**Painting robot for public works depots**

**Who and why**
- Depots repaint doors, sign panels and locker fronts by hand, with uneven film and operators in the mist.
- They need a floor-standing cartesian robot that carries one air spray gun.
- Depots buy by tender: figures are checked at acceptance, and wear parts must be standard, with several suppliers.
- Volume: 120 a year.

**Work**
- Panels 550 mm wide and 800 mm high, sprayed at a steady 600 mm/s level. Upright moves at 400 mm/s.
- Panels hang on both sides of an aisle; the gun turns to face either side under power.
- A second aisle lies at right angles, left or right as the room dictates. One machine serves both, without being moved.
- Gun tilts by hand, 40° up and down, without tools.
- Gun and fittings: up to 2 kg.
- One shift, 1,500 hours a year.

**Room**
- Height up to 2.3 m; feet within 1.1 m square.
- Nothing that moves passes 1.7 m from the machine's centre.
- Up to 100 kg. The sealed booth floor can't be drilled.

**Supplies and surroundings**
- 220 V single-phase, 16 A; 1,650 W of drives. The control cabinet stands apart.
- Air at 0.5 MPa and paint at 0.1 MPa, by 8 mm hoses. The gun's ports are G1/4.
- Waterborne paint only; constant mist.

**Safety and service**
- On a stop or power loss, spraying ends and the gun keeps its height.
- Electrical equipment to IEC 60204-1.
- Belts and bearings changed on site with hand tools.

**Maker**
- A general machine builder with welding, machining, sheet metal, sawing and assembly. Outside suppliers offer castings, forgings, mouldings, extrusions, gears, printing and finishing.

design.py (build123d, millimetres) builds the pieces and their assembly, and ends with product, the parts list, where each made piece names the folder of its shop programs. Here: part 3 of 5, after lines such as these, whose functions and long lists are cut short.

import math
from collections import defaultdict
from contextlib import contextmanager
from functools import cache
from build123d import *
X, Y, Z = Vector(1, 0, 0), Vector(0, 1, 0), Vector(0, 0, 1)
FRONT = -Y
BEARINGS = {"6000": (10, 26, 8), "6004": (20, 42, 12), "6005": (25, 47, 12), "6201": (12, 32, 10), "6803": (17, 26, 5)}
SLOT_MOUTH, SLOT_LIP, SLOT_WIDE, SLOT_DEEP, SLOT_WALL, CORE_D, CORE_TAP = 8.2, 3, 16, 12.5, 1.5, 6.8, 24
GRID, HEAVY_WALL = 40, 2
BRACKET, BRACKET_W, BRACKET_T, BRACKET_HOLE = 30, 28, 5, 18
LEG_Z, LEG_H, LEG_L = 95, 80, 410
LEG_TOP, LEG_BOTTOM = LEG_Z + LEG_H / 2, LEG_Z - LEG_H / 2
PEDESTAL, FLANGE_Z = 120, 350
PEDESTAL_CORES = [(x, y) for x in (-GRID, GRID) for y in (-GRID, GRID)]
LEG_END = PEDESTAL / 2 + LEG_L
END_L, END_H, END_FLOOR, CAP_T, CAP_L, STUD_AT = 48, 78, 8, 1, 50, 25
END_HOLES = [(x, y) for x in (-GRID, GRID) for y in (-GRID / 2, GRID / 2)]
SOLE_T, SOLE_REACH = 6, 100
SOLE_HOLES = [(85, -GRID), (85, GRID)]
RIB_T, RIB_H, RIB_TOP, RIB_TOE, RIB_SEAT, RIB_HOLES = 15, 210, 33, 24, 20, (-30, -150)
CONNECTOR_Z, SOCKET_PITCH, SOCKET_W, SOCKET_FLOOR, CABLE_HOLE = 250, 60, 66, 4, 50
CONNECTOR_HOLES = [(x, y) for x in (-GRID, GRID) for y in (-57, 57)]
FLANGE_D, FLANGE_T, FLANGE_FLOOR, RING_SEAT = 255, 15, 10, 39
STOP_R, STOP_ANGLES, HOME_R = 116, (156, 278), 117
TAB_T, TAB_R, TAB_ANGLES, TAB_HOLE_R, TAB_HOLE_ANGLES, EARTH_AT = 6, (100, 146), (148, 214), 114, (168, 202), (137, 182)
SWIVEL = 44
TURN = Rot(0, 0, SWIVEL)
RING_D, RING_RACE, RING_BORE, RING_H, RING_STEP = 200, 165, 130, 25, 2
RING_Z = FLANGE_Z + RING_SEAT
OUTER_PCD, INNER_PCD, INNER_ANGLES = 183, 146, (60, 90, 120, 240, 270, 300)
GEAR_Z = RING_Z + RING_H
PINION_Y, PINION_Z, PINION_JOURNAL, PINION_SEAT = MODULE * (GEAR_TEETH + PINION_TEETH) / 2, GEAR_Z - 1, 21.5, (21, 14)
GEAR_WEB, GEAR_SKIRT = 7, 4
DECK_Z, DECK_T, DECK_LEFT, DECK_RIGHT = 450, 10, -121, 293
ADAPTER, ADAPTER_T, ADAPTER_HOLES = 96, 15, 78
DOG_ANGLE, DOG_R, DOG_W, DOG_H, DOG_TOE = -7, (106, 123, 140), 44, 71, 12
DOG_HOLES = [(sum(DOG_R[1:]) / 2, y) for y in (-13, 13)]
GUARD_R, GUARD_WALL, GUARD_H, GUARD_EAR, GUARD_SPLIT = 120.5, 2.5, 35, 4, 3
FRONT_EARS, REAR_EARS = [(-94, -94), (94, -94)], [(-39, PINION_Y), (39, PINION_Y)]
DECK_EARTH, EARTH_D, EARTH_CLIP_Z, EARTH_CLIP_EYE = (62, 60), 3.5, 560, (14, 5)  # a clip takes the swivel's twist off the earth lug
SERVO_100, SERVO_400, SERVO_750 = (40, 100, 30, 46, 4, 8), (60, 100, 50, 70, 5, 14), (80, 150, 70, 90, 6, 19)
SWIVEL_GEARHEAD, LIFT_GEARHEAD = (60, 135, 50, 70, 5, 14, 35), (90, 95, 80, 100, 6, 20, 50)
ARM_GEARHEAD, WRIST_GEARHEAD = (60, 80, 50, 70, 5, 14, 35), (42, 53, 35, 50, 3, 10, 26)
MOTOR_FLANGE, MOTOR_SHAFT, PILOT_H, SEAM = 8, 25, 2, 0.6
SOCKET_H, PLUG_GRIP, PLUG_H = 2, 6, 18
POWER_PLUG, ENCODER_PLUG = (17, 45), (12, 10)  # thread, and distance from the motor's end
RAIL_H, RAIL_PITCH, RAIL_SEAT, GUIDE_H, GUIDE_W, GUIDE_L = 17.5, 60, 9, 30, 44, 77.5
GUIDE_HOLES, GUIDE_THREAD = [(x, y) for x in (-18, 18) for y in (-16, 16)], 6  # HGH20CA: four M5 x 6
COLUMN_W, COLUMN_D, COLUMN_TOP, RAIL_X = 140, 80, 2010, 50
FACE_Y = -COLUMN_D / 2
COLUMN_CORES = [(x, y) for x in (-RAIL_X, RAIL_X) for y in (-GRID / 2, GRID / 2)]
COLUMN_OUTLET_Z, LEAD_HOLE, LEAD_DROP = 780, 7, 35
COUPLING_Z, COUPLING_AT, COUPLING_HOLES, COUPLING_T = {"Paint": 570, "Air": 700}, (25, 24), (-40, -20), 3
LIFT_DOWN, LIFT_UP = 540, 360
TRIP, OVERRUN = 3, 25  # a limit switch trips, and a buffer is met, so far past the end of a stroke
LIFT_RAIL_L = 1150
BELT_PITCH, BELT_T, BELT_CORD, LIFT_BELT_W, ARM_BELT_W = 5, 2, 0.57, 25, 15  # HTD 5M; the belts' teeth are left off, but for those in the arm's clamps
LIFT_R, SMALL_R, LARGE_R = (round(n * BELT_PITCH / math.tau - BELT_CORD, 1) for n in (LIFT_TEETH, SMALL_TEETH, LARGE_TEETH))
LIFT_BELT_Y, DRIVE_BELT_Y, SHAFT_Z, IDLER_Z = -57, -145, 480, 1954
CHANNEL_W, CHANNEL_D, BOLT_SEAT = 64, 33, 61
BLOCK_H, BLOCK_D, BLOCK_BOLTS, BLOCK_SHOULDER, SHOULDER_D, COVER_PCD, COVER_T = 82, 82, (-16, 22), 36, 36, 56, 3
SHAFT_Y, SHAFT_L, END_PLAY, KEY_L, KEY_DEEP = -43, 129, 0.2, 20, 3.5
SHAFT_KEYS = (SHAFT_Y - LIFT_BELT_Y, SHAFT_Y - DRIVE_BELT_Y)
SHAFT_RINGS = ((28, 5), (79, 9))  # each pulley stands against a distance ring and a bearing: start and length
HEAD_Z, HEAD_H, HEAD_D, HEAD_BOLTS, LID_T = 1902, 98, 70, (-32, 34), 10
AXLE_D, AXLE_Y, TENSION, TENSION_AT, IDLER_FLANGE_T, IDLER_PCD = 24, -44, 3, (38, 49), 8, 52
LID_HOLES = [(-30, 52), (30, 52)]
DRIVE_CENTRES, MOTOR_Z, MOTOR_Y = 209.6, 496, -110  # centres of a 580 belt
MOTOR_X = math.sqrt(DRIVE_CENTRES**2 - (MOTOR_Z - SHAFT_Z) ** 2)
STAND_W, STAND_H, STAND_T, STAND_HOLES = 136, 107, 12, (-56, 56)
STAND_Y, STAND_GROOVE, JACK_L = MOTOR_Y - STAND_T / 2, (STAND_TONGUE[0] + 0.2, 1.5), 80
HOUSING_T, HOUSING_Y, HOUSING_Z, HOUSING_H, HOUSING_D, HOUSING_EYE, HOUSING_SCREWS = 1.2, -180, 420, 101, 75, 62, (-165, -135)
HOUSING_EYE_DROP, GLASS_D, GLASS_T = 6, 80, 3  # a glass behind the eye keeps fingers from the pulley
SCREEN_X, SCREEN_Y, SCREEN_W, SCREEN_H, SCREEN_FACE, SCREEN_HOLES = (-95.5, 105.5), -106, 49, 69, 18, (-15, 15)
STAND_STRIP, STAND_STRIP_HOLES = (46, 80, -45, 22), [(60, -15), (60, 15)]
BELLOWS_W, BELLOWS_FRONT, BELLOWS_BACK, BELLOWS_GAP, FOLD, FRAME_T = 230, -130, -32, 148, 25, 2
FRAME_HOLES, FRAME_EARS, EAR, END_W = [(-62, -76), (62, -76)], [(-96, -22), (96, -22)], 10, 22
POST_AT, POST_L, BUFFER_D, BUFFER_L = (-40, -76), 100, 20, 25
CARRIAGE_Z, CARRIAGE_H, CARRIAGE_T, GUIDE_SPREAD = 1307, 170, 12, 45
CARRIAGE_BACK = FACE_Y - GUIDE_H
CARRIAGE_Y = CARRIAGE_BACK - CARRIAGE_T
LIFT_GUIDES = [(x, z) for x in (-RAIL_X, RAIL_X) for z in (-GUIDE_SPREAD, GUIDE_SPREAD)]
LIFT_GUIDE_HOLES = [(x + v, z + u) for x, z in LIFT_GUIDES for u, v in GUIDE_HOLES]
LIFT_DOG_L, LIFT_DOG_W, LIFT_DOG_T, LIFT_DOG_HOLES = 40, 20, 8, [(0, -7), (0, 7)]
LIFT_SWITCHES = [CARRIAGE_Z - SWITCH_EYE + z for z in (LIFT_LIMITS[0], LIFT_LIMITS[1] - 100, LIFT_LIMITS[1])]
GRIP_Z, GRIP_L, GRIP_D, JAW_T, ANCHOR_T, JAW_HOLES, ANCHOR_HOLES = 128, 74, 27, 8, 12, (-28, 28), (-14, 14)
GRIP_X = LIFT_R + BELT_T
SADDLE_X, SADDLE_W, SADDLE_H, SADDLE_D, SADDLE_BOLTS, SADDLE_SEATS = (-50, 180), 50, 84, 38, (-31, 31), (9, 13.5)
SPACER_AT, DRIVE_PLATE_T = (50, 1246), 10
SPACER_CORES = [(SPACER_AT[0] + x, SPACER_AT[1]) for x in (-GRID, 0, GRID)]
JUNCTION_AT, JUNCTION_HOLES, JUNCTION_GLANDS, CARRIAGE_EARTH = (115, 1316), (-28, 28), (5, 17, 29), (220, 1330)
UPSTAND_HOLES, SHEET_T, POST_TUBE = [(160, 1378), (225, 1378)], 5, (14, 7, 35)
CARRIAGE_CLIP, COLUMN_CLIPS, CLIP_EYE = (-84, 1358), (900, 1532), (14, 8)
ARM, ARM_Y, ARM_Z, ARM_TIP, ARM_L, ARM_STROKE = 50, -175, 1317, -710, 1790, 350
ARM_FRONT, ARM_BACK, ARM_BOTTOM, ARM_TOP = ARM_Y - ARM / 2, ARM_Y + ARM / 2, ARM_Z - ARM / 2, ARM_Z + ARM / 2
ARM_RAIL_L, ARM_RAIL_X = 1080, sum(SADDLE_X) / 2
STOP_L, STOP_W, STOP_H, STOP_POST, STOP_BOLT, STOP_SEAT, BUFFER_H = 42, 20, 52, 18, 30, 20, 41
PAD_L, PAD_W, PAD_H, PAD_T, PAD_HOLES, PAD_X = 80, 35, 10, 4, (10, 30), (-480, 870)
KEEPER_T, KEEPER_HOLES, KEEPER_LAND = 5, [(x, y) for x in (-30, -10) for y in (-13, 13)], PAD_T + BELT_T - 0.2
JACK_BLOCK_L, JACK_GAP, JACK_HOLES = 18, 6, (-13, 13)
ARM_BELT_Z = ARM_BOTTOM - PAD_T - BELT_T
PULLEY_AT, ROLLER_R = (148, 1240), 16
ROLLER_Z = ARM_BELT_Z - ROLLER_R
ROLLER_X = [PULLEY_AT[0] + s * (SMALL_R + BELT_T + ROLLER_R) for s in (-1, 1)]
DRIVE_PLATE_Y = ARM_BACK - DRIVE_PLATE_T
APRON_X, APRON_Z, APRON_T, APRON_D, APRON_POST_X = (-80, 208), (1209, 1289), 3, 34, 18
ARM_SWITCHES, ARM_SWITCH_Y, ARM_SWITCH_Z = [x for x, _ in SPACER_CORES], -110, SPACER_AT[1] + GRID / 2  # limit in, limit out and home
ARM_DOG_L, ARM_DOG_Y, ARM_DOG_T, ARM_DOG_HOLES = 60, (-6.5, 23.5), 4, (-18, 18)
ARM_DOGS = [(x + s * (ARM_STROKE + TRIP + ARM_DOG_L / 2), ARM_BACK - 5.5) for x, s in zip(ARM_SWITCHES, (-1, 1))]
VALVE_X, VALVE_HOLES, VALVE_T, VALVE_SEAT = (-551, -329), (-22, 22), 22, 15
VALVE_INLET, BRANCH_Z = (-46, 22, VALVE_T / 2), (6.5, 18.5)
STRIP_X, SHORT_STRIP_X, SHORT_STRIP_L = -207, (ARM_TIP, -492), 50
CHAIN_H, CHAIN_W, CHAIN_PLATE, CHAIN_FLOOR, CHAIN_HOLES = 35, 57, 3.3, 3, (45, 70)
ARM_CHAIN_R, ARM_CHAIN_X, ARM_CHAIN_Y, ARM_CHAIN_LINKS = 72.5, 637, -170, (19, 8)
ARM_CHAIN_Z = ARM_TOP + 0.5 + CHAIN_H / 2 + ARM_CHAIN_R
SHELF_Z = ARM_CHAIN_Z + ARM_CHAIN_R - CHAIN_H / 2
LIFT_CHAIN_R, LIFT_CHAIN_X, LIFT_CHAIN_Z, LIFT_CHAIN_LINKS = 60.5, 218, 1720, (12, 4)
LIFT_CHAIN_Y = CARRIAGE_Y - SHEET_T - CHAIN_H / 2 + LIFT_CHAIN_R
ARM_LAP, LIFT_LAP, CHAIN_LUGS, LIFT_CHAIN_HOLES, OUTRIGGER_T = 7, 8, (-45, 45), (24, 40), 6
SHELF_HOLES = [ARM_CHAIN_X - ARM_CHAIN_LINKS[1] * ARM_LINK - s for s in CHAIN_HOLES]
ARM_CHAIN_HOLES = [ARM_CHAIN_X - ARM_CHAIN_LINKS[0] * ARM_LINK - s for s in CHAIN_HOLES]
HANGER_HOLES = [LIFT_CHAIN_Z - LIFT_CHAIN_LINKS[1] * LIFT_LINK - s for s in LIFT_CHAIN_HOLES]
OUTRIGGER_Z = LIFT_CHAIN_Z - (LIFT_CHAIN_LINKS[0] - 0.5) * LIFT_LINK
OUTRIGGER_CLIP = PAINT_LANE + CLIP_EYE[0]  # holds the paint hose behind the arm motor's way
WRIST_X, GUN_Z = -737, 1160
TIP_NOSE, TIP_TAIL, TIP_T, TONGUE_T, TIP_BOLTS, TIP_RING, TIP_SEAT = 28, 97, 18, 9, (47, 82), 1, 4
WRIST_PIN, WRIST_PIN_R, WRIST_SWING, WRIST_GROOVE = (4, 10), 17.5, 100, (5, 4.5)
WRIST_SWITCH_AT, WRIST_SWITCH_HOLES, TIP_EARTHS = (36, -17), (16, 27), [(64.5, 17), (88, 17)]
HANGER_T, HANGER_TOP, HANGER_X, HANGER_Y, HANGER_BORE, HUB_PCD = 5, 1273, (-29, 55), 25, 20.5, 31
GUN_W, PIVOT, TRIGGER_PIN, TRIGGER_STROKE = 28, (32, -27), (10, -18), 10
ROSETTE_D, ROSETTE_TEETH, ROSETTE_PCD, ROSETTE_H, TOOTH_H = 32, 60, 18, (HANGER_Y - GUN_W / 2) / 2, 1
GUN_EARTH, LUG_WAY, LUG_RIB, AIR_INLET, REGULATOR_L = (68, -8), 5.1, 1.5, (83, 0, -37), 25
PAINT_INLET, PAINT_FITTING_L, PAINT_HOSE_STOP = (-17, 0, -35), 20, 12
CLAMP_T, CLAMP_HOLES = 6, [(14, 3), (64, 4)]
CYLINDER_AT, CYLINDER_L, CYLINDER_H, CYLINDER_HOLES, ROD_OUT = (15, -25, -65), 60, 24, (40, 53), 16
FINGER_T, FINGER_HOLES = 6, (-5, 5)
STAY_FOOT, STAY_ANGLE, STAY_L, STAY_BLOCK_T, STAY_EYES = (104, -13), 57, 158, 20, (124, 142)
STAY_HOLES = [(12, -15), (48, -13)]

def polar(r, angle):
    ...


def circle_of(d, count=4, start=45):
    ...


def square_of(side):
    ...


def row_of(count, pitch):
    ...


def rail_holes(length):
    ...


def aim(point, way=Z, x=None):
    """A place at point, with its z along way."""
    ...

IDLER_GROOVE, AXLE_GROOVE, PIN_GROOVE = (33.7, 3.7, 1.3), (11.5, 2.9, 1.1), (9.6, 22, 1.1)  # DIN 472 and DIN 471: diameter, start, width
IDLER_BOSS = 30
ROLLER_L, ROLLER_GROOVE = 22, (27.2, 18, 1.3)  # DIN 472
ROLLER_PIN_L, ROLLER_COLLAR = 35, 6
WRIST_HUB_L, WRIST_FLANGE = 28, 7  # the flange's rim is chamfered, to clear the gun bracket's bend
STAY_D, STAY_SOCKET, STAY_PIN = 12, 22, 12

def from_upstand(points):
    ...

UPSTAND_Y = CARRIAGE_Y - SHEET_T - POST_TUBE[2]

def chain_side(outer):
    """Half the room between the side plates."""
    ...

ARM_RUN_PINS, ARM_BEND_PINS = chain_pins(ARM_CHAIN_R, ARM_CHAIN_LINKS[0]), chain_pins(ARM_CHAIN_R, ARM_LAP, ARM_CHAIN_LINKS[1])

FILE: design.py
# Where each copy sits and which body carries it, in the order of assembly

SCREWS = {
    "Sole screw": "ISO4762 M8x25", "Slot screw": "ISO7380 M8x16", "Core screw": "ISO4762 M8x30", "Rib screw": "ISO4762 M5x30", "Connector screw": "ISO7380 M5x16",
    "Stop screw": "ISO4762 M8x12", "Tab screw": "ISO7380 M5x20", "Earth screw": "ISO7380 M5x8", "Ring screw": "ISO4762 M6x45", "Hub screw": "ISO10642 M6x50",
    "Rail screw": "ISO4762 M5x20", "Switch screw": "ISO4762 M5x20", "Cover screw": "ISO7380 M4x10", "Set screw": "ISO4026 M5x6", "Block screw": "ISO4762 M8x70",
    "Idler flange screw": "ISO4762 M5x16", "Lid screw": "ISO10642 M5x20", "Tension screw": "ISO4762 M5x60", "Anchor screw": "ISO4762 M5x25", "Lift dog screw": "ISO4762 M5x20",
    "Guide screw": "ISO4762 M5x12", "Jaw screw": "ISO4762 M5x20", "Swivel gearhead screw": "ISO4762 M5x20", "Adapter screw": "ISO4762 M6x25", "Jack bolt": f"ISO4017 M6x{JACK_L}",
    "Lift gearhead screw": "ISO4762 M6x20", "Stand screw": "ISO4762 M6x25", "Motor screw M4": "ISO4762 M4x16", "Motor screw M5": "ISO4762 M5x16", "Motor screw M6": "ISO4762 M6x16",
    "Arm guide screw": "ISO4762 M5x30", "Saddle screw": "ISO4762 M8x40", "Arm gearhead screw": "ISO7380 M5x16", "Spacer screw": "ISO4762 M6x90", "Roller screw": "ISO10642 M6x20",
    "Post screw": "ISO4762 M6x12", "Upstand screw": "ISO4762 M6x55", "Dog screw": "ISO4762 M8x25", "Arm dog screw": "ISO7380 M4x8", "Keeper screw": "ISO7380 M4x10",
    "Jack screw": "ISO4762 M4x35", "Valve screw": "ISO7380 M5x25", "Clip screw": "ISO7380 M5x12", "Chain screw": "ISO7380 M5x8", "Tip screw": "ISO7380 M8x20",
    "Wrist gearhead screw": "ISO4762 M3x20", "Wrist switch screw": "ISO4762 M3x12", "Bracket screw": "ISO10642 M4x12", "Shaft screw": "ISO4762 M4x16",
    "Rosette screw": "ISO10642 M3x16", "Clamp screw": "ISO7380 M4x12", "Cylinder screw": "ISO4762 M4x30", "Finger screw": "ISO4762 M3x10",
}
at, bodies, joins, steps = defaultdict(list), defaultdict(list), [], [[]]


def turned_way(place, way):
    return tuple(round(v, 5) for v in (place * Pos(way)).position - place.position)


def approach(way, travel, first=None):
    """How a copy comes in; first: a short move off its seat, where it can't slide straight in."""
    return {"path": [turned_way(TURN, first), turned_way(TURN, way * travel)]} if first else {"from": turned_way(TURN, way), "travel": travel}


def fit(name, body, *places, way=None, own=Z, travel=None, along=False, threaded=False, first=None):
    """Places copies, and gives their names. They come from way, or each from its own direction; along: with the step before."""
    frame = Pos() if body == "base" else TURN
    travel = travel or (int(SCREWS[name].split("x")[1]) + 2 if name in SCREWS else 60)
    names, by_way = [], defaultdict(list)
    for place in places:
        at[name].append(frame * place)
        names.append(f"{name}-{len(at[name])}")
        by_way[turned_way(frame * place, own) if way is None else turned_way(frame, way)].append(names[-1])
    bodies[body] += names
    if along:
        steps[-1][-1]["put"] += names
    elif threaded:
        steps[-1].append({"put": list(names), "in_place": "threaded"})
    elif first:
        steps[-1].append({"put": list(names), **approach(way, travel, first)})
    else:
        steps[-1] += [{"put": put, "from": source, "travel": travel} for source, put in by_way.items()]
    return names


@contextmanager
def aside(group, way, travel, first=None):
    """Builds a group on the bench, then brings it in from way."""
    steps.append([])
    yield
    built = steps.pop()
    steps[-1] += [{"group": group, "steps": built}, {"put": ["@" + group], **approach(way, travel, first)}]


def front(x, y, z):
    return aim((x, y, z), FRONT)


def on(place, points, z=0, way=Z):
    return [place * aim((x, y, z), way) for x, y in points]


def in_slot(point, out, along):
    """A slot nut under the lips of the face that looks toward out."""
    return aim(Vector(point) - out * SLOT_LIP, out, along)


def socket_of(servo, socket):
    return aim((servo[0] / 2 + SOCKET_H, 0, servo[1] - socket[1]), X)


def fit_gearhead(axis, body, place, gearhead):
    fit(f"{axis} gearhead", body, place)
    fit(f"{axis} gearhead carrier", "wrist" if axis == "Wrist" else f"{axis.lower()} output", place, along=True)
    fit(f"{axis} gearhead sun", f"{axis.lower()} rotor", place * Pos(0, 0, gearhead[1]), along=True)


def fit_servo(axis, body, place, gearhead, servo):
    flange = place * Pos(0, 0, gearhead[1])
    fit(f"{axis} motor", body, flange, travel=40)
    fit(f"{axis} rotor", f"{axis.lower()} rotor", flange, along=True)
    fit(f"Motor screw M{servo[4]}", body, *on(flange, circle_of(servo[3]), MOTOR_FLANGE))
    for name, socket in (("Motor plug", POWER_PLUG), ("Encoder plug", ENCODER_PLUG)):
        fit(name, body, flange * socket_of(servo, socket), travel=12)


def fit_earth(body, stud):
    fit("Earth lock washer", body, stud, travel=15)
    fit("Earth lug", body, stud * Pos(0, 0, 0.6), travel=15)
    fit("Earth screw", body, stud * Pos(0, 0, 1.4))


def fit_shaft_end(body, seat):
    """A washer and a screw in the end of a gearhead's shaft draw the hub against its shoulder."""
    fit("Shaft washer", body, seat, travel=20)
    fit("Shaft screw", body, seat * Pos(0, 0, 2.5))


def fit_with_washers(screw, body, *places):
    fit("Washer", body, *places)
    fit(screw, body, *[place * Pos(0, 0, 1.6) for place in places])


def fit_bearing(name, inner_body, outer_body, place, way, travel=40):
    return fit(f"{name} inner ring", inner_body, place, way=way, travel=travel) + fit(f"{name} outer ring", outer_body, place, along=True)


def bracket_nuts(place):
    return [place * in_slot((BRACKET_HOLE, 0, 0), Z, X), place * in_slot((0, 0, BRACKET_HOLE), X, Z)]


def fit_brackets(body, places):
    fit("Corner bracket", body, *places, own=(X + Z).normalized(), travel=40)
    fit("Slot screw", body, *[p * Pos(BRACKET_HOLE, 0, BRACKET_T) for p in places])
    fit("Slot screw", body, *[p * aim((BRACKET_T, 0, BRACKET_HOLE), X) for p in places])


def build_base():
    quarters, half = [Rot(0, 0, a) for a in (0, 90, 180, 270)], PEDESTAL / 2
    sole, top = Pos(0, 0, LEG_BOTTOM - SOLE_T), Pos(0, 0, FLANGE_Z)
    brackets = [q * Pos(half, y, LEG_TOP) for q in quarters for y in (-GRID, GRID)] + [q * aim((half, half, LEG_Z + z), Y) for q in quarters for z in row_of(2, GRID)]
    ribs = [q * front(half, RIB_T / 2, FLANGE_Z) for q in quarters[::2]]
    ends = [q * aim((LEG_END, 0, LEG_Z), X) for q in quarters]
    studs = [q * Pos(LEG_END + STUD_AT, 0) for q in quarters]
    connector = aim((0, half, CONNECTOR_Z), Y)
    fit("Pedestal", "base", Pos(0, 0, LEG_BOTTOM))
    fit("Sole plate", "base", sole, way=-Z)
    fit("Sole screw", "base", *on(sole, PEDESTAL_CORES, 0, -Z))
    for q in quarters:
        fit("Leg", "base", *[q * aim((half, y, LEG_Z), X) for y in (-GRID, GRID)])
    fit("Slot nut M8", "base", *[p for b in brackets for p in bracket_nuts(b)], *[q * in_slot((x, y, LEG_BOTTOM), -Z, X) for q in quarters for x, y in SOLE_HOLES], own=X, travel=LEG_L)
    fit("Slot screw", "base", *[p for q in quarters for p in on(q * sole, SOLE_HOLES, 0, -Z)])
    fit_brackets("base", brackets)
    fit("End block", "base", *ends)
    fit("Core screw", "base", *[p for end in ends for p in on(end, END_HOLES, END_FLOOR)], travel=80)
    fit("Leg cap", "base", *[q * aim((LEG_END + CAP_L, 0, LEG_Z), -X) for q in quarters], own=-Z)
    with aside("feet", -Z, 180):
        feet, pads = fit("Levelling foot", "base", *studs), fit("Foot pad", "base", *studs, along=True)
        joins.extend([pad, foot, "glue"] for pad, foot in zip(pads, feet))
        fit("Foot nut", "base", *[s * aim((0, 0, LEG_BOTTOM), -Z) for s in studs], way=Z, travel=180)
    fit("Lock nut", "base", *[s * Pos(0, 0, LEG_TOP) for s in studs], travel=90)
    fit("Slot nut M5", "base", *[r * in_slot((0, y, RIB_T / 2), X, Y) for r in ribs for y in RIB_HOLES], *[connector * in_slot(p, Z, -Y) for p in CONNECTOR_HOLES], way=Z, travel=180)
    fit("Pedestal rib", "base", *ribs, own=X)
    fit("Rib screw", "base", *[r * aim((RIB_SEAT, y, RIB_T / 2), X) for r in ribs for y in RIB_HOLES], travel=50)
    fit("Base connector", "base", connector)
    fit("Connector screw", "base", *on(connector, CONNECTOR_HOLES, 5), travel=50)
    fit("Flange", "base", top)
    fit("Core screw", "base", *on(top, PEDESTAL_CORES, FLANGE_FLOOR), travel=70)
    fit("Stop screw", "base", *on(top, [polar(STOP_R, a) for a in STOP_ANGLES], FLANGE_T))
    fit("Earthing tab", "base", top * Pos(0, 0, -TAB_T), way=-X)
    fit("Tab screw", "base", *on(top, [polar(TAB_HOLE_R, a) for a in TAB_HOLE_ANGLES], -TAB_T, -Z))
    fit_earth("base", BASE_STUD)
    fit("Home switch", "base", top * aim((HOME_R, 0, 0), -Z), travel=25)


SWIVEL_DRIVE, LIFT_DRIVE = aim((0, PINION_Y, DECK_Z + ADAPTER_T), Z, FRONT), aim((MOTOR_X, MOTOR_Y, MOTOR_Z), Y, Z)
ARM_DRIVE, WRIST_DRIVE = aim((PULLEY_AT[0], ARM_BACK, PULLEY_AT[1]), Y, Z), Pos(WRIST_X, ARM_Y, ARM_BOTTOM)
BLOCK, HEAD, CARRIAGE = front(0, FACE_Y, SHAFT_Z), front(0, FACE_Y, IDLER_Z), front(0, CARRIAGE_BACK, CARRIAGE_Z)
GUN = Pos(WRIST_X, ARM_Y, GUN_Z)
VALVES = [front(x, ARM_FRONT, ARM_Z) for x in VALVE_X]
ARM_SWITCH_PLACES = [aim((x, ARM_SWITCH_Y, ARM_SWITCH_Z), Z, FRONT) for x in ARM_SWITCHES]
TILT_AT = GUN.position + X * PIVOT[0] + Z * PIVOT[1]
STAY = GUN * aim((STAY_FOOT[0], HANGER_Y + HANGER_T + STAY_BLOCK_T / 2, STAY_FOOT[1]), X.rotate(Axis.Y, -STAY_ANGLE), Y)
BASE_STUD, DECK_STUD = aim((*polar(*EARTH_AT), FLANGE_Z - TAB_T), -Z, -X), aim((*DECK_EARTH, DECK_Z), Z, Y)
CARRIAGE_STUD, GUN_STUD = aim((CARRIAGE_EARTH[0], CARRIAGE_BACK, CARRIAGE_EARTH[1]), Y, -X), GUN * aim((GUN_EARTH[0], GUN_W / 2, GUN_EARTH[1]), Y, Z)
TIP_STUDS = [WRIST_DRIVE * aim((x, y, -TONGUE_T), -Z, way) for (x, y), way in zip(TIP_EARTHS, (-X, Y))]
WRIST_SWITCH = WRIST_DRIVE * aim((*WRIST_SWITCH_AT, -TONGUE_T), -Z)
SHELVES = {fluid: aim((x, -FACE_Y, z), Y, -X) for (fluid, z), x in zip(COUPLING_Z.items(), (-RAIL_X, RAIL_X))}
COUPLINGS = {fluid: Pos((shelf * Pos(-COUPLING_AT[0], -COUPLING_T, COUPLING_AT[1])).position) for fluid, shelf in SHELVES.items()}


def build_column():
    deck = Pos(0, 0, DECK_Z - DECK_T)
    brackets = [aim((s * COLUMN_W / 2, y, DECK_Z), Z, X * s) for s in (-1, 1) for y in row_of(2, GRID)]
    rails = [aim((x, FACE_Y, CARRIAGE_Z + (LIFT_UP - LIFT_DOWN) / 2), FRONT, Z) for x in (-RAIL_X, RAIL_X)]
    switches = [aim((0, FACE_Y, z), FRONT, Z) for z in LIFT_SWITCHES]
    bolts = [SHAFT_Z + z for z in BLOCK_BOLTS] + [IDLER_Z + z for z in HEAD_BOLTS]
    clip = aim((RAIL_X, -FACE_Y, EARTH_CLIP_Z), Y, -X)
    fit("Slewing ring outer", "base", Pos(0, 0, RING_Z))
    fit("Slewing ring inner", "column", Pos(0, 0, RING_Z), along=True)
    fit("Swivel gear", "base", Pos(0, 0, GEAR_Z))
    fit("Ring screw", "base", *on(Pos(), circle_of(OUTER_PCD, 8, 22.5), GEAR_Z + GEAR_WEB))
    fit("Swivel hub", "column", Pos(0, 0, GEAR_Z + RING_STEP))
    with aside("column", Z, 60):  # built lying on the bench, and stood up with its rails on
        fit("Column", "column", Pos(0, 0, DECK_Z))
        fit("Foot plate", "column", deck, way=-Z)
        fit("Core screw", "column", *on(deck, COLUMN_CORES, 0, -Z))
        fit("Lift nut strip", "column", *[r * Pos(0, 0, -SLOT_LIP) for r in rails], way=Z, travel=COLUMN_TOP - DECK_Z)
        fit("Slot nut M8", "column", *[bracket_nuts(b)[1] for b in brackets], *[in_slot((x, FACE_Y, z), FRONT, Z) for x in (-RAIL_X, RAIL_X) for z in bolts],
            *[in_slot((x, -FACE_Y, OUTRIGGER_Z), Y, Z) for x in (-RAIL_X, RAIL_X)], along=True)
        fit("Slot nut M5", "column", *[s * Pos(0, 0, -SLOT_LIP) for s in switches], *[in_slot((-RAIL_X, -FACE_Y, z), Y, Z) for z in COLUMN_CLIPS],
            *[shelf * in_slot((0, y, 0), Z, Y) for shelf in SHELVES.values() for y in COUPLING_HOLES], clip * in_slot((0, 0, 0), Z, Y), along=True)
        fit("Lift rail", "column", *rails)
        fit("Rail screw", "column", *[r * Pos(x, 0, RAIL_SEAT) for r in rails for x in rail_holes(LIFT_RAIL_L)], travel=40)
        fit_brackets("column", brackets)
        middle = (BRACKET + BRACKET_T) / 2
        covers = fit("Bracket cover", "column", *[b * aim((middle, 0, middle), X + Z, X - Z) for b in brackets], travel=15)
        joins.extend([cover, f"Corner bracket-{k + len(at['Corner bracket']) - len(covers)}", "press"] for k, cover in enumerate(covers, 1))
        fit("Grommet", "column", aim((0, -FACE_Y, COLUMN_OUTLET_Z), Y), travel=20)
        fit("Lead grommet", "column", *[front(0, FACE_Y + SLOT_DEEP, z - LEAD_DROP) for z in LIFT_SWITCHES], travel=30)
    fit("Hub screw", "column", *on(deck, [polar(INNER_PCD / 2, a) for a in INNER_ANGLES], DECK_T))
    fit_earth("column", DECK_STUD)
    fit("Cable clip", "column", clip, travel=20)
    fit("Clip screw", "column", clip * Pos(0, 0, 3))
    fit("Gear guard", "column", deck, way=FRONT, travel=130)
    fit("Clamp screw", "column", *on(deck, FRONT_EARS, -GUARD_EAR, -Z))
    dog = deck * Rot(0, 0, DOG_ANGLE)
    fit("Swivel dog", "column", dog, own=X)
    fit("Dog screw", "column", *on(dog, DOG_HOLES, DECK_T))
    for fluid, shelf in SHELVES.items():
        with aside(f"{fluid.lower()} inlet", Y, 30):
            fit("Coupling bracket", "column", shelf)
            fit(f"{fluid} coupling", "column", COUPLINGS[fluid], way=-Z, travel=30)
            fit("Coupling nut", "column", COUPLINGS[fluid] * Pos(0, 0, COUPLING_T), travel=20)
        fit("Clip screw", "column", *[shelf * Pos(0, y, COUPLING_T) for y in COUPLING_HOLES])
    fit("Limit switch", "column", *switches)
    fit("Switch screw", "column", *[s * Pos(0, 0, 10) for s in switches], travel=40)
    fit("Guide block", "carriage", *[aim((x, FACE_Y, CARRIAGE_Z + z), FRONT, Z) for x, z in LIFT_GUIDES], way=Z, travel=800)

def build_lift():
    shaft, axle, idler = aim((0, SHAFT_Y, SHAFT_Z), FRONT, -Z), front(0, AXLE_Y, IDLER_Z), front(0, SHAFT_Y, IDLER_Z)
    keys = [shaft * aim((10 - KEY_DEEP, 0, z), X, Z) for z in SHAFT_KEYS]
    pulleys = [shaft * Pos(0, 0, z) for z in SHAFT_KEYS]
    set_screw = aim((-15.98, 0, 0), -X)
    with aside("bearing block", FRONT, 160):
        fit("Bearing block", "column", BLOCK)
        with aside("lift shaft", FRONT, 100):
            fit("Lift shaft", "lift shaft", shaft)
            for z, way in ((BLOCK_SHOULDER, Y), (BLOCK_D - BEARINGS["6004"][2], FRONT)):
                inner, _ = fit_bearing("Shaft bearing", "lift shaft", "column", BLOCK * Pos(0, 0, z), way, 80)
                joins.append([inner, "Lift shaft-1", "press"])
        fit("Bearing cover", "column", BLOCK * Pos(0, 0, BLOCK_D))
        fit("Cover screw", "column", *on(BLOCK, circle_of(COVER_PCD), BLOCK_D + COVER_T))
        for name, (z, _), way in zip(("Short distance ring", "Long distance ring"), SHAFT_RINGS, (Y, FRONT)):
            fit(name, "lift shaft", shaft * Pos(0, 0, z), way=way)
        fit("Key", "lift shaft", *keys, travel=10)
        fit("Lift pulley", "lift shaft", pulleys[0], way=Y)
        fit("Shaft pulley", "lift shaft", pulleys[1])
        fit("Set screw", "lift shaft", *[p * set_screw for p in pulleys], travel=15)
    fit("Block screw", "column", *on(BLOCK, [(x, y) for x in (-RAIL_X, RAIL_X) for y in BLOCK_BOLTS], BOLT_SEAT), travel=100)
    screens = [Pos(x, SCREEN_Y, DECK_Z) for x in SCREEN_X]
    fit("Belt screen", "column", screens[0], travel=90)
    fit("Wide belt screen", "column", screens[1], travel=90)
    fit("Cover screw", "column", *[screen * Pos(x, 0, FRAME_T) for screen in screens for x in SCREEN_HOLES], travel=100)
    with aside("head", FRONT, 60):
        fit("Head", "column", HEAD)
        with aside("idler", Y, 100):
            fit("Idler pulley", "lift idler", idler)
            for z in (15, 5):
                _, outer = fit_bearing("Idler bearing", "column", "lift idler", idler * Pos(0, 0, z), Y)
                joins.append([outer, "Idler pulley-1", "press"])
            fit("Bore circlip", "lift idler", idler * Pos(0, 0, IDLER_GROOVE[1] + 0.1), way=Y, travel=20)
            fit("Idler axle", "column", axle)
            fit("Axle circlip", "column", axle * Pos(0, 0, AXLE_GROOVE[1] + 0.1), way=Y, travel=20)
        fit("Idler flange", "column", HEAD * Pos(0, 0, HEAD_D))
        fit("Core screw", "column", HEAD * Pos(0, 0, HEAD_D + IDLER_BOSS))
        fit("Idler flange screw", "column", *on(HEAD, circle_of(IDLER_PCD, 4, 0), HEAD_D + IDLER_FLANGE_T))
        lid = Pos(0, FACE_Y, HEAD_Z + HEAD_H)
        fit("Head lid", "column", lid)
        fit("Lid screw", "column", *on(lid, [(x, -y) for x, y in LID_HOLES], LID_T))
        fit("Tension screw", "column", *on(lid, [(0, -y) for y in TENSION_AT], LID_T))
    fit("Block screw", "column", *on(HEAD, [(x, y) for x in (-RAIL_X, RAIL_X) for y in HEAD_BOLTS], BOLT_SEAT), travel=100)
    # The open belt's ends butt in the middle of the jaw, seven teeth each; it is drawn as a ring that stays on the column
    fit("Lift belt", "column", aim((0, LIFT_BELT_Y, SHAFT_Z), FRONT, Z), threaded=True)
    with aside("carriage plate", FRONT, 60):
        fit("Carriage plate", "carriage", CARRIAGE)
        fit("Belt anchor", "carriage", CARRIAGE * Pos(GRIP_X, GRIP_Z), way=Y)
        fit("Anchor screw", "carriage", *on(CARRIAGE, [(GRIP_X + ANCHOR_T / 2, GRIP_Z + z) for z in ANCHOR_HOLES], CARRIAGE_T))
        fit("Lift dog", "carriage", CARRIAGE, way=Y)
        fit("Lift dog screw", "carriage", *on(CARRIAGE, LIFT_DOG_HOLES, CARRIAGE_T))
        fit_earth("carriage", CARRIAGE_STUD)
    fit("Guide screw", "carriage", *on(CARRIAGE, LIFT_GUIDE_HOLES, CARRIAGE_T - 5.5), travel=25)
    jaw = aim((LIFT_R - JAW_T, CARRIAGE_BACK, CARRIAGE_Z + GRIP_Z), X, Z)
    fit("Belt jaw", "carriage", jaw, way=FRONT)
    fit("Jaw screw", "carriage", *on(jaw, [(x, CARRIAGE_T / 2) for x in JAW_HOLES], 0, -Z))
    foot, low, high = DECK_Z + BLOCK_H, CARRIAGE_Z - CARRIAGE_H / 2, CARRIAGE_Z + CARRIAGE_H / 2
    seats = (("column", foot, Z), ("carriage", low, -Z), ("carriage", high, Z), ("column", HEAD_Z, -Z))
    for k, (body, z, way) in enumerate(seats, 1):
        under = min(z, z + way.Z * FRAME_T)
        with aside(f"bellows frame {k}", FRONT, 130, first=way * 3):
            frame, = fit("Bellows frame", body, aim((0, 0, under + FRAME_T), -Z, -X) if z < CARRIAGE_Z else Pos(0, 0, under))
            joins.extend([nut, frame, "press"] for nut in fit("Clinch nut", body, *on(Pos(), FRAME_EARS, z, -way), travel=10))
        fit("Cover screw", body, *on(Pos(), FRAME_HOLES, z + way.Z * FRAME_T, way), travel=90)
    posts = [aim((*POST_AT, foot), Z), aim((*POST_AT, HEAD_Z), -Z)]
    fit("Buffer post", "column", *posts, travel=20)
    fit("Buffer", "column", *[p * Pos(0, 0, POST_L) for p in posts], travel=20)
    for body, z, way in seats:
        fit("Bellows end", body, Pos(0, 0, z + (1.5 * way.Z - 0.5) * FRAME_T), way=FRONT, travel=130, first=way * 12)
    fit("Column bellows lower", "column", Pos(0, 0, foot + 2 * FRAME_T), way=FRONT, travel=120)
    fit("Column bellows upper", "column", Pos(0, 0, high + 2 * FRAME_T), way=FRONT, travel=120)
    joins.extend([f"Column bellows {end}-1", f"Bellows end-{k}", "glue"] for end, k in (("lower", 1), ("lower", 2), ("upper", 3), ("upper", 4)))
    for body, z, way in seats:
        fit("Cover screw", body, *on(Pos(), FRAME_EARS, z + way.Z * 2 * FRAME_T, way), way=Y, travel=120, first=way * 12)


def build_base_drives():
    deck, pinion = Pos(0, 0, DECK_Z - DECK_T), aim((0, PINION_Y, PINION_Z), Z, FRONT)
    with aside("swivel drive", Z, 70):
        fit("Swivel adapter", "column", Pos(0, PINION_Y, DECK_Z))
        journals = [pinion * Pos(0, 0, PINION_JOURNAL + k * BEARINGS["6005"][2]) for k in range(3)]
        for place in journals[:2]:
            inner, _ = fit_bearing("Pinion bearing", "swivel output", "column", place, Z)
            joins.append([inner, "Swivel pinion-1", "press"])
        fit("Swivel pinion", "swivel output", pinion, way=-Z)
        fit("Pinion distance ring", "column", journals[2], travel=20)
        fit_gearhead("Swivel", "column", SWIVEL_DRIVE, SWIVEL_GEARHEAD)
        for place in on(SWIVEL_DRIVE, circle_of(SWIVEL_GEARHEAD[3]), MOTOR_FLANGE):
            fit("Swivel gearhead screw", "column", place, way=X if place.position.X > 0 else -X, travel=50, first=Z * 22)
        fit_shaft_end("swivel output", pinion * aim((0, 0, PINION_SEAT[1]), -Z))
    fit_with_washers("Adapter screw", "column", *on(SWIVEL_DRIVE, square_of(ADAPTER_HOLES)))
    fit("Pinion guard", "column", deck, way=Y, travel=130)
    for place in on(deck, REAR_EARS, -GUARD_EAR, -Z):
        fit("Clamp screw", "column", place)
    fit_servo("Swivel", "column", SWIVEL_DRIVE, SWIVEL_GEARHEAD, SERVO_400)
    with aside("lift drive", X, 230):
        pulley = LIFT_DRIVE * Pos(0, 0, DRIVE_BELT_Y - MOTOR_Y)
        fit("Motor stand", "column", front(MOTOR_X, MOTOR_Y, MOTOR_Z))
        fit_gearhead("Lift", "column", LIFT_DRIVE, LIFT_GEARHEAD)
        fit("Lift gearhead screw", "column", *on(LIFT_DRIVE, circle_of(LIFT_GEARHEAD[3]), -STAND_T, -Z))
        strip = front(MOTOR_X, MOTOR_Y - STAND_T, MOTOR_Z)
        fit("Stand strip", "column", strip)
        fit("Cover screw", "column", *on(strip, STAND_STRIP_HOLES, FRAME_T))
        fit("Drive pulley", "lift output", pulley, way=FRONT)
        fit("Set screw", "lift output", pulley * aim((-15.99, 0, 0), -X), travel=15)
        fit_servo("Lift", "column", LIFT_DRIVE, LIFT_GEARHEAD, SERVO_750)
        with aside("jack bolt", -X, 20):  # its head bears on the bearing block, against the belt's pull
            fit("Jack bolt", "column", aim((COLUMN_W / 2 + 4, STAND_Y, MOTOR_Z), -X, Z))
            fit("Jack nut", "column", aim((MOTOR_X - STAND_W / 2, STAND_Y, MOTOR_Z), -X, Z), way=X, travel=25)
    fit_with_washers("Stand screw", "column", *[aim((MOTOR_X + x, STAND_Y, DECK_Z - DECK_T), -Z) for x in STAND_HOLES])
    # This belt is endless: it goes on together with the gearhead's pulley, and the jack bolt tensions it
    fit("Drive belt", "column", aim((0, DRIVE_BELT_Y, SHAFT_Z), FRONT, Vector(MOTOR_X, 0, MOTOR_Z - SHAFT_Z)), threaded=True)
    housing = aim((0, HOUSING_Y, SHAFT_Z), Y)
    with aside("foot housing", FRONT, 90):
        joins.append([*fit("Foot housing", "column", housing), *fit("Sight glass", "column", housing * Pos(0, HOUSING_EYE_DROP, HOUSING_T), travel=90), "glue"])
    fit("Cover screw", "column", *[aim((x + s * HOUSING_T, y, DECK_Z - DECK_T / 2), X * s) for x, s in ((DECK_LEFT, -1), (DECK_RIGHT, 1)) for y in HOUSING_SCREWS])


def build_carriage():
    saddles = [front(x, CARRIAGE_Y, ARM_Z) for x in SADDLE_X]
    junction, clip = front(JUNCTION_AT[0], CARRIAGE_Y, JUNCTION_AT[1]), aim((CARRIAGE_CLIP[0], CARRIAGE_Y, CARRIAGE_CLIP[1]), FRONT, Z)
    fit("Junction box", "carriage", junction)
    fit("Switch screw", "carriage", *[junction * Pos(x, 0, 10) for x in JUNCTION_HOLES], travel=50)
    fit("Hose clip", "carriage", clip)
    fit("Clip screw", "carriage", clip * Pos(0, 0, 3))
    with aside("saddles", FRONT, 90):
        fit("Saddle", "carriage", *saddles)
        fit("Guide block", "carriage", *[aim((x, ARM_BACK, ARM_Z), Y) for x in SADDLE_X], way=FRONT)
        fit("Arm guide screw", "carriage", *[p for s in saddles for p in on(s, GUIDE_HOLES, SADDLE_SEATS[1], -Z)], travel=50)
    fit("Saddle screw", "carriage", *[s * Pos(0, y, SADDLE_D - SADDLE_SEATS[0]) for s in saddles for y in SADDLE_BOLTS], travel=90)
    with aside("drive spacer", FRONT, 90):
        fit("Drive spacer", "carriage", aim((SPACER_AT[0], CARRIAGE_Y, SPACER_AT[1]), FRONT, Z))
        fit("Slot nut M5", "carriage", *[s * Pos(0, 0, -SLOT_LIP) for s in ARM_SWITCH_PLACES], way=FRONT)
        fit("Limit switch", "carriage", *ARM_SWITCH_PLACES)
        fit("Switch screw", "carriage", *[s * Pos(0, 0, 10) for s in ARM_SWITCH_PLACES], travel=40)
    pins = [front(x, DRIVE_PLATE_Y, ROLLER_Z) for x in (*ROLLER_X, APRON_POST_X)]
    with aside("arm drive", FRONT, 220):
        pulley = ARM_DRIVE * Pos(0, 0, -ARM / 2)
        fit("Drive plate", "carriage", front(PULLEY_AT[0], ARM_BACK, PULLEY_AT[1]))
        fit("Roller pin", "carriage", *pins, travel=20)
        fit("Roller screw", "carriage", *[pin * aim((0, 0, -DRIVE_PLATE_T), -Z) for pin in pins])
        fit_gearhead("Arm", "carriage", ARM_DRIVE, ARM_GEARHEAD)
        fit("Arm gearhead screw", "carriage", *on(ARM_DRIVE, circle_of(ARM_GEARHEAD[3]), -DRIVE_PLATE_T, -Z))
        fit("Arm pulley", "arm output", pulley, way=FRONT)
        fit("Set screw", "arm output", pulley * aim((-12.99, 0, 0), -X), travel=15)
    fit_with_washers("Spacer screw", "carriage", *[front(x, DRIVE_PLATE_Y, z) for x, z in SPACER_CORES])
    fit_servo("Arm", "carriage", ARM_DRIVE, ARM_GEARHEAD, SERVO_400)
    for body, pin in zip(("front roller", "rear roller"), pins):
        with aside(body, FRONT, 40):
            roller, = fit("Roller", body, pin * Pos(0, 0, ROLLER_COLLAR - 2))
            for z in (0, BEARINGS["6000"][2]):
                _, outer = fit_bearing("Roller bearing", "carriage", body, pin * Pos(0, 0, ROLLER_COLLAR + z), FRONT)
                joins.append([outer, roller, "press"])
            fit("Roller bore circlip", body, pin * Pos(0, 0, ROLLER_COLLAR - 2 + ROLLER_GROOVE[1]), travel=20)
        fit("Roller circlip", "carriage", pin * Pos(0, 0, PIN_GROOVE[1]), travel=20)
    hanger = front(UPSTAND_HOLES[0][0], CARRIAGE_Y, UPSTAND_HOLES[0][1])
    fit("Chain hanger", "carriage", hanger, way=Z)
    fit("Post", "carriage", *on(hanger, from_upstand(UPSTAND_HOLES), SHEET_T))
    fit("Chain upstand", "carriage", hanger * Pos(0, 0, CARRIAGE_Y - UPSTAND_Y))
    fit("Upstand screw", "carriage", *[front(x, UPSTAND_Y - SHEET_T, z) for x, z in UPSTAND_HOLES])
    build_arm()
    fit("Apron", "carriage", aim((0, DRIVE_PLATE_Y - ROLLER_PIN_L - APRON_T, ROLLER_Z), Y), way=FRONT)
    fit("Post screw", "carriage", *[pin * Pos(0, 0, ROLLER_PIN_L + APRON_T) for pin in pins[1:]])


def build_arm():
    rail = aim((ARM_RAIL_X, ARM_BACK, ARM_Z), Y)
    stops = [aim((x + s * (SADDLE_W / 2 + ARM_STROKE + OVERRUN + BUFFER_L), ARM_BACK, ARM_Z), Y, X * s) for x, s in zip(SADDLE_X, (-1, 1))]
    pads = [aim((x, ARM_Y, ARM_BOTTOM), -Z, X * s) for x, s in zip(PAD_X, (-1, 1))]
    jack, dogs = pads[1] * Pos(PAD_L / 2 + JACK_GAP, 0), [aim((x, y, ARM_BOTTOM), -Z, -X) for x, y in ARM_DOGS]
    with aside("arm beam", -X, 1300):
        fit("Arm beam", "arm", aim((ARM_TIP, ARM_Y, ARM_Z), X))
        fit("Arm nut strip", "arm", rail * Pos(0, 0, -SLOT_LIP), way=X, travel=ARM_L)
        fit("Slot nut M8", "arm", *[s * Pos(STOP_BOLT, 0, -SLOT_LIP) for s in stops], *[in_slot((WRIST_X + x, ARM_Y, ARM_BOTTOM), -Z, X) for x in TIP_BOLTS],
            jack * Pos(JACK_BLOCK_L / 2, 0, -SLOT_LIP), along=True)
        fit("Slot nut M5", "arm", *[p * Pos(x, 0, -SLOT_LIP) for p in pads for x in PAD_HOLES], *[v * Pos(x, 0, -SLOT_LIP) for v in VALVES for x in VALVE_HOLES],
            *[in_slot((x, ARM_Y, ARM_TOP), Z, X) for x in ARM_CHAIN_HOLES], along=True)
        fit("Arm rail", "arm", rail)
        fit("Rail screw", "arm", *[rail * Pos(x, 0, RAIL_SEAT) for x in rail_holes(ARM_RAIL_L)], travel=40)
        fit("Arm dog", "arm", *dogs)
        fit("Arm dog screw", "arm", *[dog * Pos(x, 0, ARM_DOG_T) for dog in dogs for x in ARM_DOG_HOLES])
    with aside("arm stops", Y, 40):
        fit("Arm stop", "arm", *[s * aim((0, STOP_W / 2, 0), FRONT) for s in stops], way=Y)
        fit("Buffer", "arm", *[s * aim((0, 0, BUFFER_H), -X) for s in stops], travel=20)
    fit("Core screw", "arm", *[s * Pos(STOP_BOLT, 0, STOP_SEAT) for s in stops], travel=45)
    fit("Belt pad", "arm", *pads)
    fit("Clip screw", "arm", *[p * Pos(x, 0, PAD_T) for p in pads for x in PAD_HOLES], travel=25)
    fit("Arm belt", "arm", Pos(0, ARM_Y, ARM_BELT_Z), threaded=True)
    fit("Arm belt loop", "carriage", front(PULLEY_AT[0], ARM_Y, PULLEY_AT[1]), along=True)
    fit("Belt keeper", "arm", *[p * Pos(0, 0, PAD_T + BELT_T) for p in pads])
    fit("Keeper screw", "arm", *[p for pad in pads for p in on(pad, KEEPER_HOLES, PAD_T + BELT_T + KEEPER_T)])
    fit("Jack block", "arm", jack)
    fit("Tip screw", "arm", jack * Pos(JACK_BLOCK_L / 2, 0, PAD_H))
    fit("Jack screw", "arm", *[jack * aim((JACK_BLOCK_L, y, PAD_H / 2), X) for y in JACK_HOLES])
    caps = fit("Arm cap", "arm", aim((ARM_TIP, ARM_Y, ARM_Z), -X), aim((ARM_TIP + ARM_L, ARM_Y, ARM_Z), X), travel=20)
    strips = fit("Slot strip", "arm", front(STRIP_X, ARM_FRONT, ARM_Z), travel=20) + fit("Short slot strip", "arm", *[front(x, ARM_FRONT, ARM_Z) for x in SHORT_STRIP_X], along=True)
    joins.extend([[c, "Arm beam-1", "press"] for c in caps] + [[s, "Arm beam-1", "snap"] for s in strips])


def build_valves():
    with aside("valves", FRONT, 60):
        fit("Valve", "arm", *VALVES)
        fit("Valve coil", "arm", *VALVES, along=True)
        fit("Valve plug", "arm", *VALVES, along=True)
        for name, valve, way in zip(("Double air elbow", "Air elbow"), VALVES, (X, -X)):
            fit(name, "arm", valve * aim(VALVE_INLET, Y, way), travel=15)
    fit("Valve screw", "arm", *[v * Pos(x, 0, VALVE_SEAT) for v in VALVES for x in VALVE_HOLES], travel=40)


def build_chains():
    arm_chain, lift_chain = front(ARM_CHAIN_X, ARM_CHAIN_Y, ARM_CHAIN_Z), aim((LIFT_CHAIN_X, LIFT_CHAIN_Y, LIFT_CHAIN_Z), X, Z)
    outrigger, clips = aim((0, -FACE_Y, OUTRIGGER_Z), Y), [aim((-RAIL_X, -FACE_Y, z), Y, way) for z, way in zip(COLUMN_CLIPS, (X, Z))]
    pivots = lambda pins, outer: [p for s in (-1, 1) for p in on(arm_chain, pins, s * (chain_side(outer) + CHAIN_PLATE - 1.5), Z * s)]
    fit("Chain outrigger", "column", outrigger)
    fit("Slot screw", "column", *[outrigger * Pos(x, 0, OUTRIGGER_T) for x in (-RAIL_X, RAIL_X)])
    fit("Lift chain run", "column", lift_chain, travel=120)
    fit("Lift chain bend", "carriage", lift_chain, along=True)
    fit("Chain screw", "column", *[front(LIFT_CHAIN_X + x, -FACE_Y - CHAIN_FLOOR, OUTRIGGER_Z) for x in CHAIN_LUGS], travel=50)
    fit("Chain screw", "carriage", *[front(LIFT_CHAIN_X, CARRIAGE_Y - SHEET_T - CHAIN_FLOOR, z) for z in HANGER_HOLES], travel=42)
    fit("Arm chain run", "arm", arm_chain, travel=100)
    fit("Arm chain bend", "carriage", arm_chain, along=True)
    fit("Chain pivot", "arm", *pivots(ARM_RUN_PINS, False), along=True)
    fit("Chain pivot", "carriage", *pivots(ARM_BEND_PINS, True), along=True)
    fit("Clip screw", "arm", *[Pos(x, ARM_Y, ARM_TOP + CHAIN_FLOOR) for x in ARM_CHAIN_HOLES], travel=50)
    fit("Chain screw", "carriage", *[Pos(x, ARM_CHAIN_Y, SHELF_Z + CHAIN_FLOOR) for x in SHELF_HOLES], travel=50)
    fit("Hose clip", "column", *clips)
    fit("Clip screw", "column", *[c * Pos(0, 0, 3) for c in clips])
    paint_clip = outrigger * aim((OUTRIGGER_CLIP, 0, OUTRIGGER_T), Z, -X)
    fit("Hose clip", "column", paint_clip)
    fit("Chain screw", "column", paint_clip * Pos(0, 0, 3))


def fit_rosette(body, place):
    fit("Rosette", body, place, travel=15)
    fit("Rosette screw", body, *on(place, circle_of(ROSETTE_PCD, 2, 0), ROSETTE_H - 0.45 * TOOTH_H))


def build_wrist():
    hub, bracket = WRIST_DRIVE * Pos(0, 0, -3 - WRIST_HUB_L), aim((WRIST_X, ARM_Y, HANGER_TOP), -Z)
    with aside("wrist drive", -X, 120):
        fit("Tip plate", "arm", WRIST_DRIVE)
        fit_gearhead("Wrist", "arm", WRIST_DRIVE, WRIST_GEARHEAD)
        fit("Wrist gearhead screw", "arm", *on(WRIST_DRIVE, circle_of(WRIST_GEARHEAD[3]), TIP_SEAT - TIP_T, -Z), travel=30)
        fit("Wrist distance ring", "arm", WRIST_DRIVE * Pos(0, 0, -PILOT_H - TIP_RING), way=-Z, travel=40)
        for k in (1, 2):
            _, outer = fit_bearing("Wrist bearing", "wrist", "arm", WRIST_DRIVE * Pos(0, 0, -PILOT_H - TIP_RING - k * BEARINGS["6803"][2]), -Z)
            joins.append([outer, "Tip plate-1", "press"])
        joins.append([*fit("Lip seal", "arm", WRIST_DRIVE * Pos(0, 0, -TIP_T), way=-Z, travel=20), "Tip plate-1", "press"])
        fit("Wrist switch", "arm", WRIST_SWITCH, travel=20)  # it sees the bracket's edge pass: home
        fit("Wrist switch screw", "arm", *[WRIST_SWITCH * Pos(x, 0, 4.5) for x in WRIST_SWITCH_HOLES], travel=20)
        for stud in TIP_STUDS:
            fit_earth("arm", stud)
        fit_servo("Wrist", "arm", WRIST_DRIVE, WRIST_GEARHEAD, SERVO_100)
    fit("Tip screw", "arm", *on(WRIST_DRIVE, [(x, 0) for x in TIP_BOLTS], -TONGUE_T, -Z))
    with aside("gun bracket", -Z, 40):
        fit("Gun bracket", "wrist", bracket)
        fit("Wrist hub", "wrist", hub, way=-Z, travel=30)
        fit("Bracket screw", "wrist", *on(bracket, circle_of(HUB_PCD), 0, -Z))
        joins.append([*fit("Wrist stop pin", "wrist", bracket * aim((-WRIST_PIN_R, 0, HANGER_T), -Z), travel=15), "Gun bracket-1", "press"])
        fit("Stay block", "wrist", GUN * front(0, HANGER_Y + HANGER_T + STAY_BLOCK_T, 0), way=Y)
        fit("Clamp screw", "wrist", *on(GUN * front(0, HANGER_Y, 0), STAY_HOLES))
        fit("Hose stay", "wrist", STAY, travel=30)
        fit("Clamp screw", "wrist", STAY * aim((STAY_BLOCK_T / 2, 0, -STAY_PIN), X))
        fit_rosette("wrist", GUN * front(PIVOT[0], HANGER_Y, PIVOT[1]))
    fit_shaft_end("wrist", hub * aim((0, 0, 0), -Z))
    clamp, cylinder = GUN * front(0, -GUN_W / 2, 0), GUN * Pos(CYLINDER_AT)
    with aside("gun", FRONT, 60):
        fit("Gun body", "gun", GUN)
        fit("Gun grip", "gun", GUN, along=True)
        fit("Air cap", "gun", GUN * aim((-66, 0, 0), -X), along=True)
        fit("Gun trigger", "trigger", GUN, along=True)
        fit("Air regulator", "gun", GUN * aim(AIR_INLET, X, Y), travel=20)
        fit("Paint fitting", "gun", GUN * aim(PAINT_INLET, -Z), travel=20)
        fit_rosette("gun", GUN * aim((PIVOT[0], GUN_W / 2, PIVOT[1]), Y, Z))
        fit_earth("gun", GUN_STUD)
        fit("Gun clamp", "gun", clamp)
        fit("Clamp screw", "gun", *on(clamp, CLAMP_HOLES, CLAMP_T))
        with aside("trigger cylinder", FRONT, 50):
            fit("Trigger cylinder", "gun", cylinder)
            fit("Trigger piston", "piston", cylinder, along=True)
            fit("Trigger finger", "piston", cylinder * aim((-ROD_OUT, 0, 0), -X))
            fit("Finger screw", "piston", *[cylinder * aim((-ROD_OUT - FINGER_T, y, 0), -X) for y in FINGER_HOLES])
        fit("Cylinder screw", "gun", *on(cylinder, [(x, 0) for x in CYLINDER_HOLES], -CYLINDER_H / 2, -Z))
    fit("Tilt washer", "wing screw", clamp * Pos(*PIVOT, CLAMP_T))
    fit("Wing screw", "wing screw", clamp * Pos(*PIVOT, CLAMP_T + 2))


# Cables and hoses

def lead(d, finish, *path):
    """A cable through corners, which are rounded. A name in the path is the body that carries the corners after it; a fourth number is a corner's own radius."""
    corners = []
    for item in path:
        if isinstance(item, str):
            body = item
        else:
            x, y, z, *radius = item
            corners.append((body, Vector(x, y, z).rotate(Axis.Z, 0 if body == "base" else SWIVEL), radius[0] if radius else 3.3 * d))
    legs = [b[1] - a[1] for a, b in zip(corners, corners[1:])]
    room = [leg.length / (1 if k in (0, len(legs) - 1) else 2) for k, leg in enumerate(legs)]
    through = [(*corners[0][:2], legs[0].normalized())]
    for k, (body, point, radius) in enumerate(corners[1:-1]):
        u, v = legs[k].normalized(), legs[k + 1].normalized()
        back = min(radius * math.tan(math.radians(u.get_angle(v)) / 2), room[k], room[k + 1])
        through += [(body, point - u * back, u), (body, point + v * back, v)]
    through.append((*corners[-1][:2], legs[-1].normalized()))
    kept = [a for a, b in zip(through, through[1:]) if (a[1] - b[1]).length > 1] + through[-1:]
    return {"d": d, "finish": finish, "through": [[body, [round(c, 2) for c in point], [round(c, 4) for c in way]] for body, point, way in kept]}


def plug(drive, gearhead, servo, socket):
    """Where the lead leaves its plug."""
    return tuple((drive * Pos(0, 0, gearhead[1]) * socket_of(servo, socket) * Pos(0, 0, PLUG_H)).position)


def lug(stud, out=0):
    """The mouth of an earth lug's barrel, or a point so far in front of it."""
    return tuple((stud * Pos(0, 16 + out, 3.4)).position)
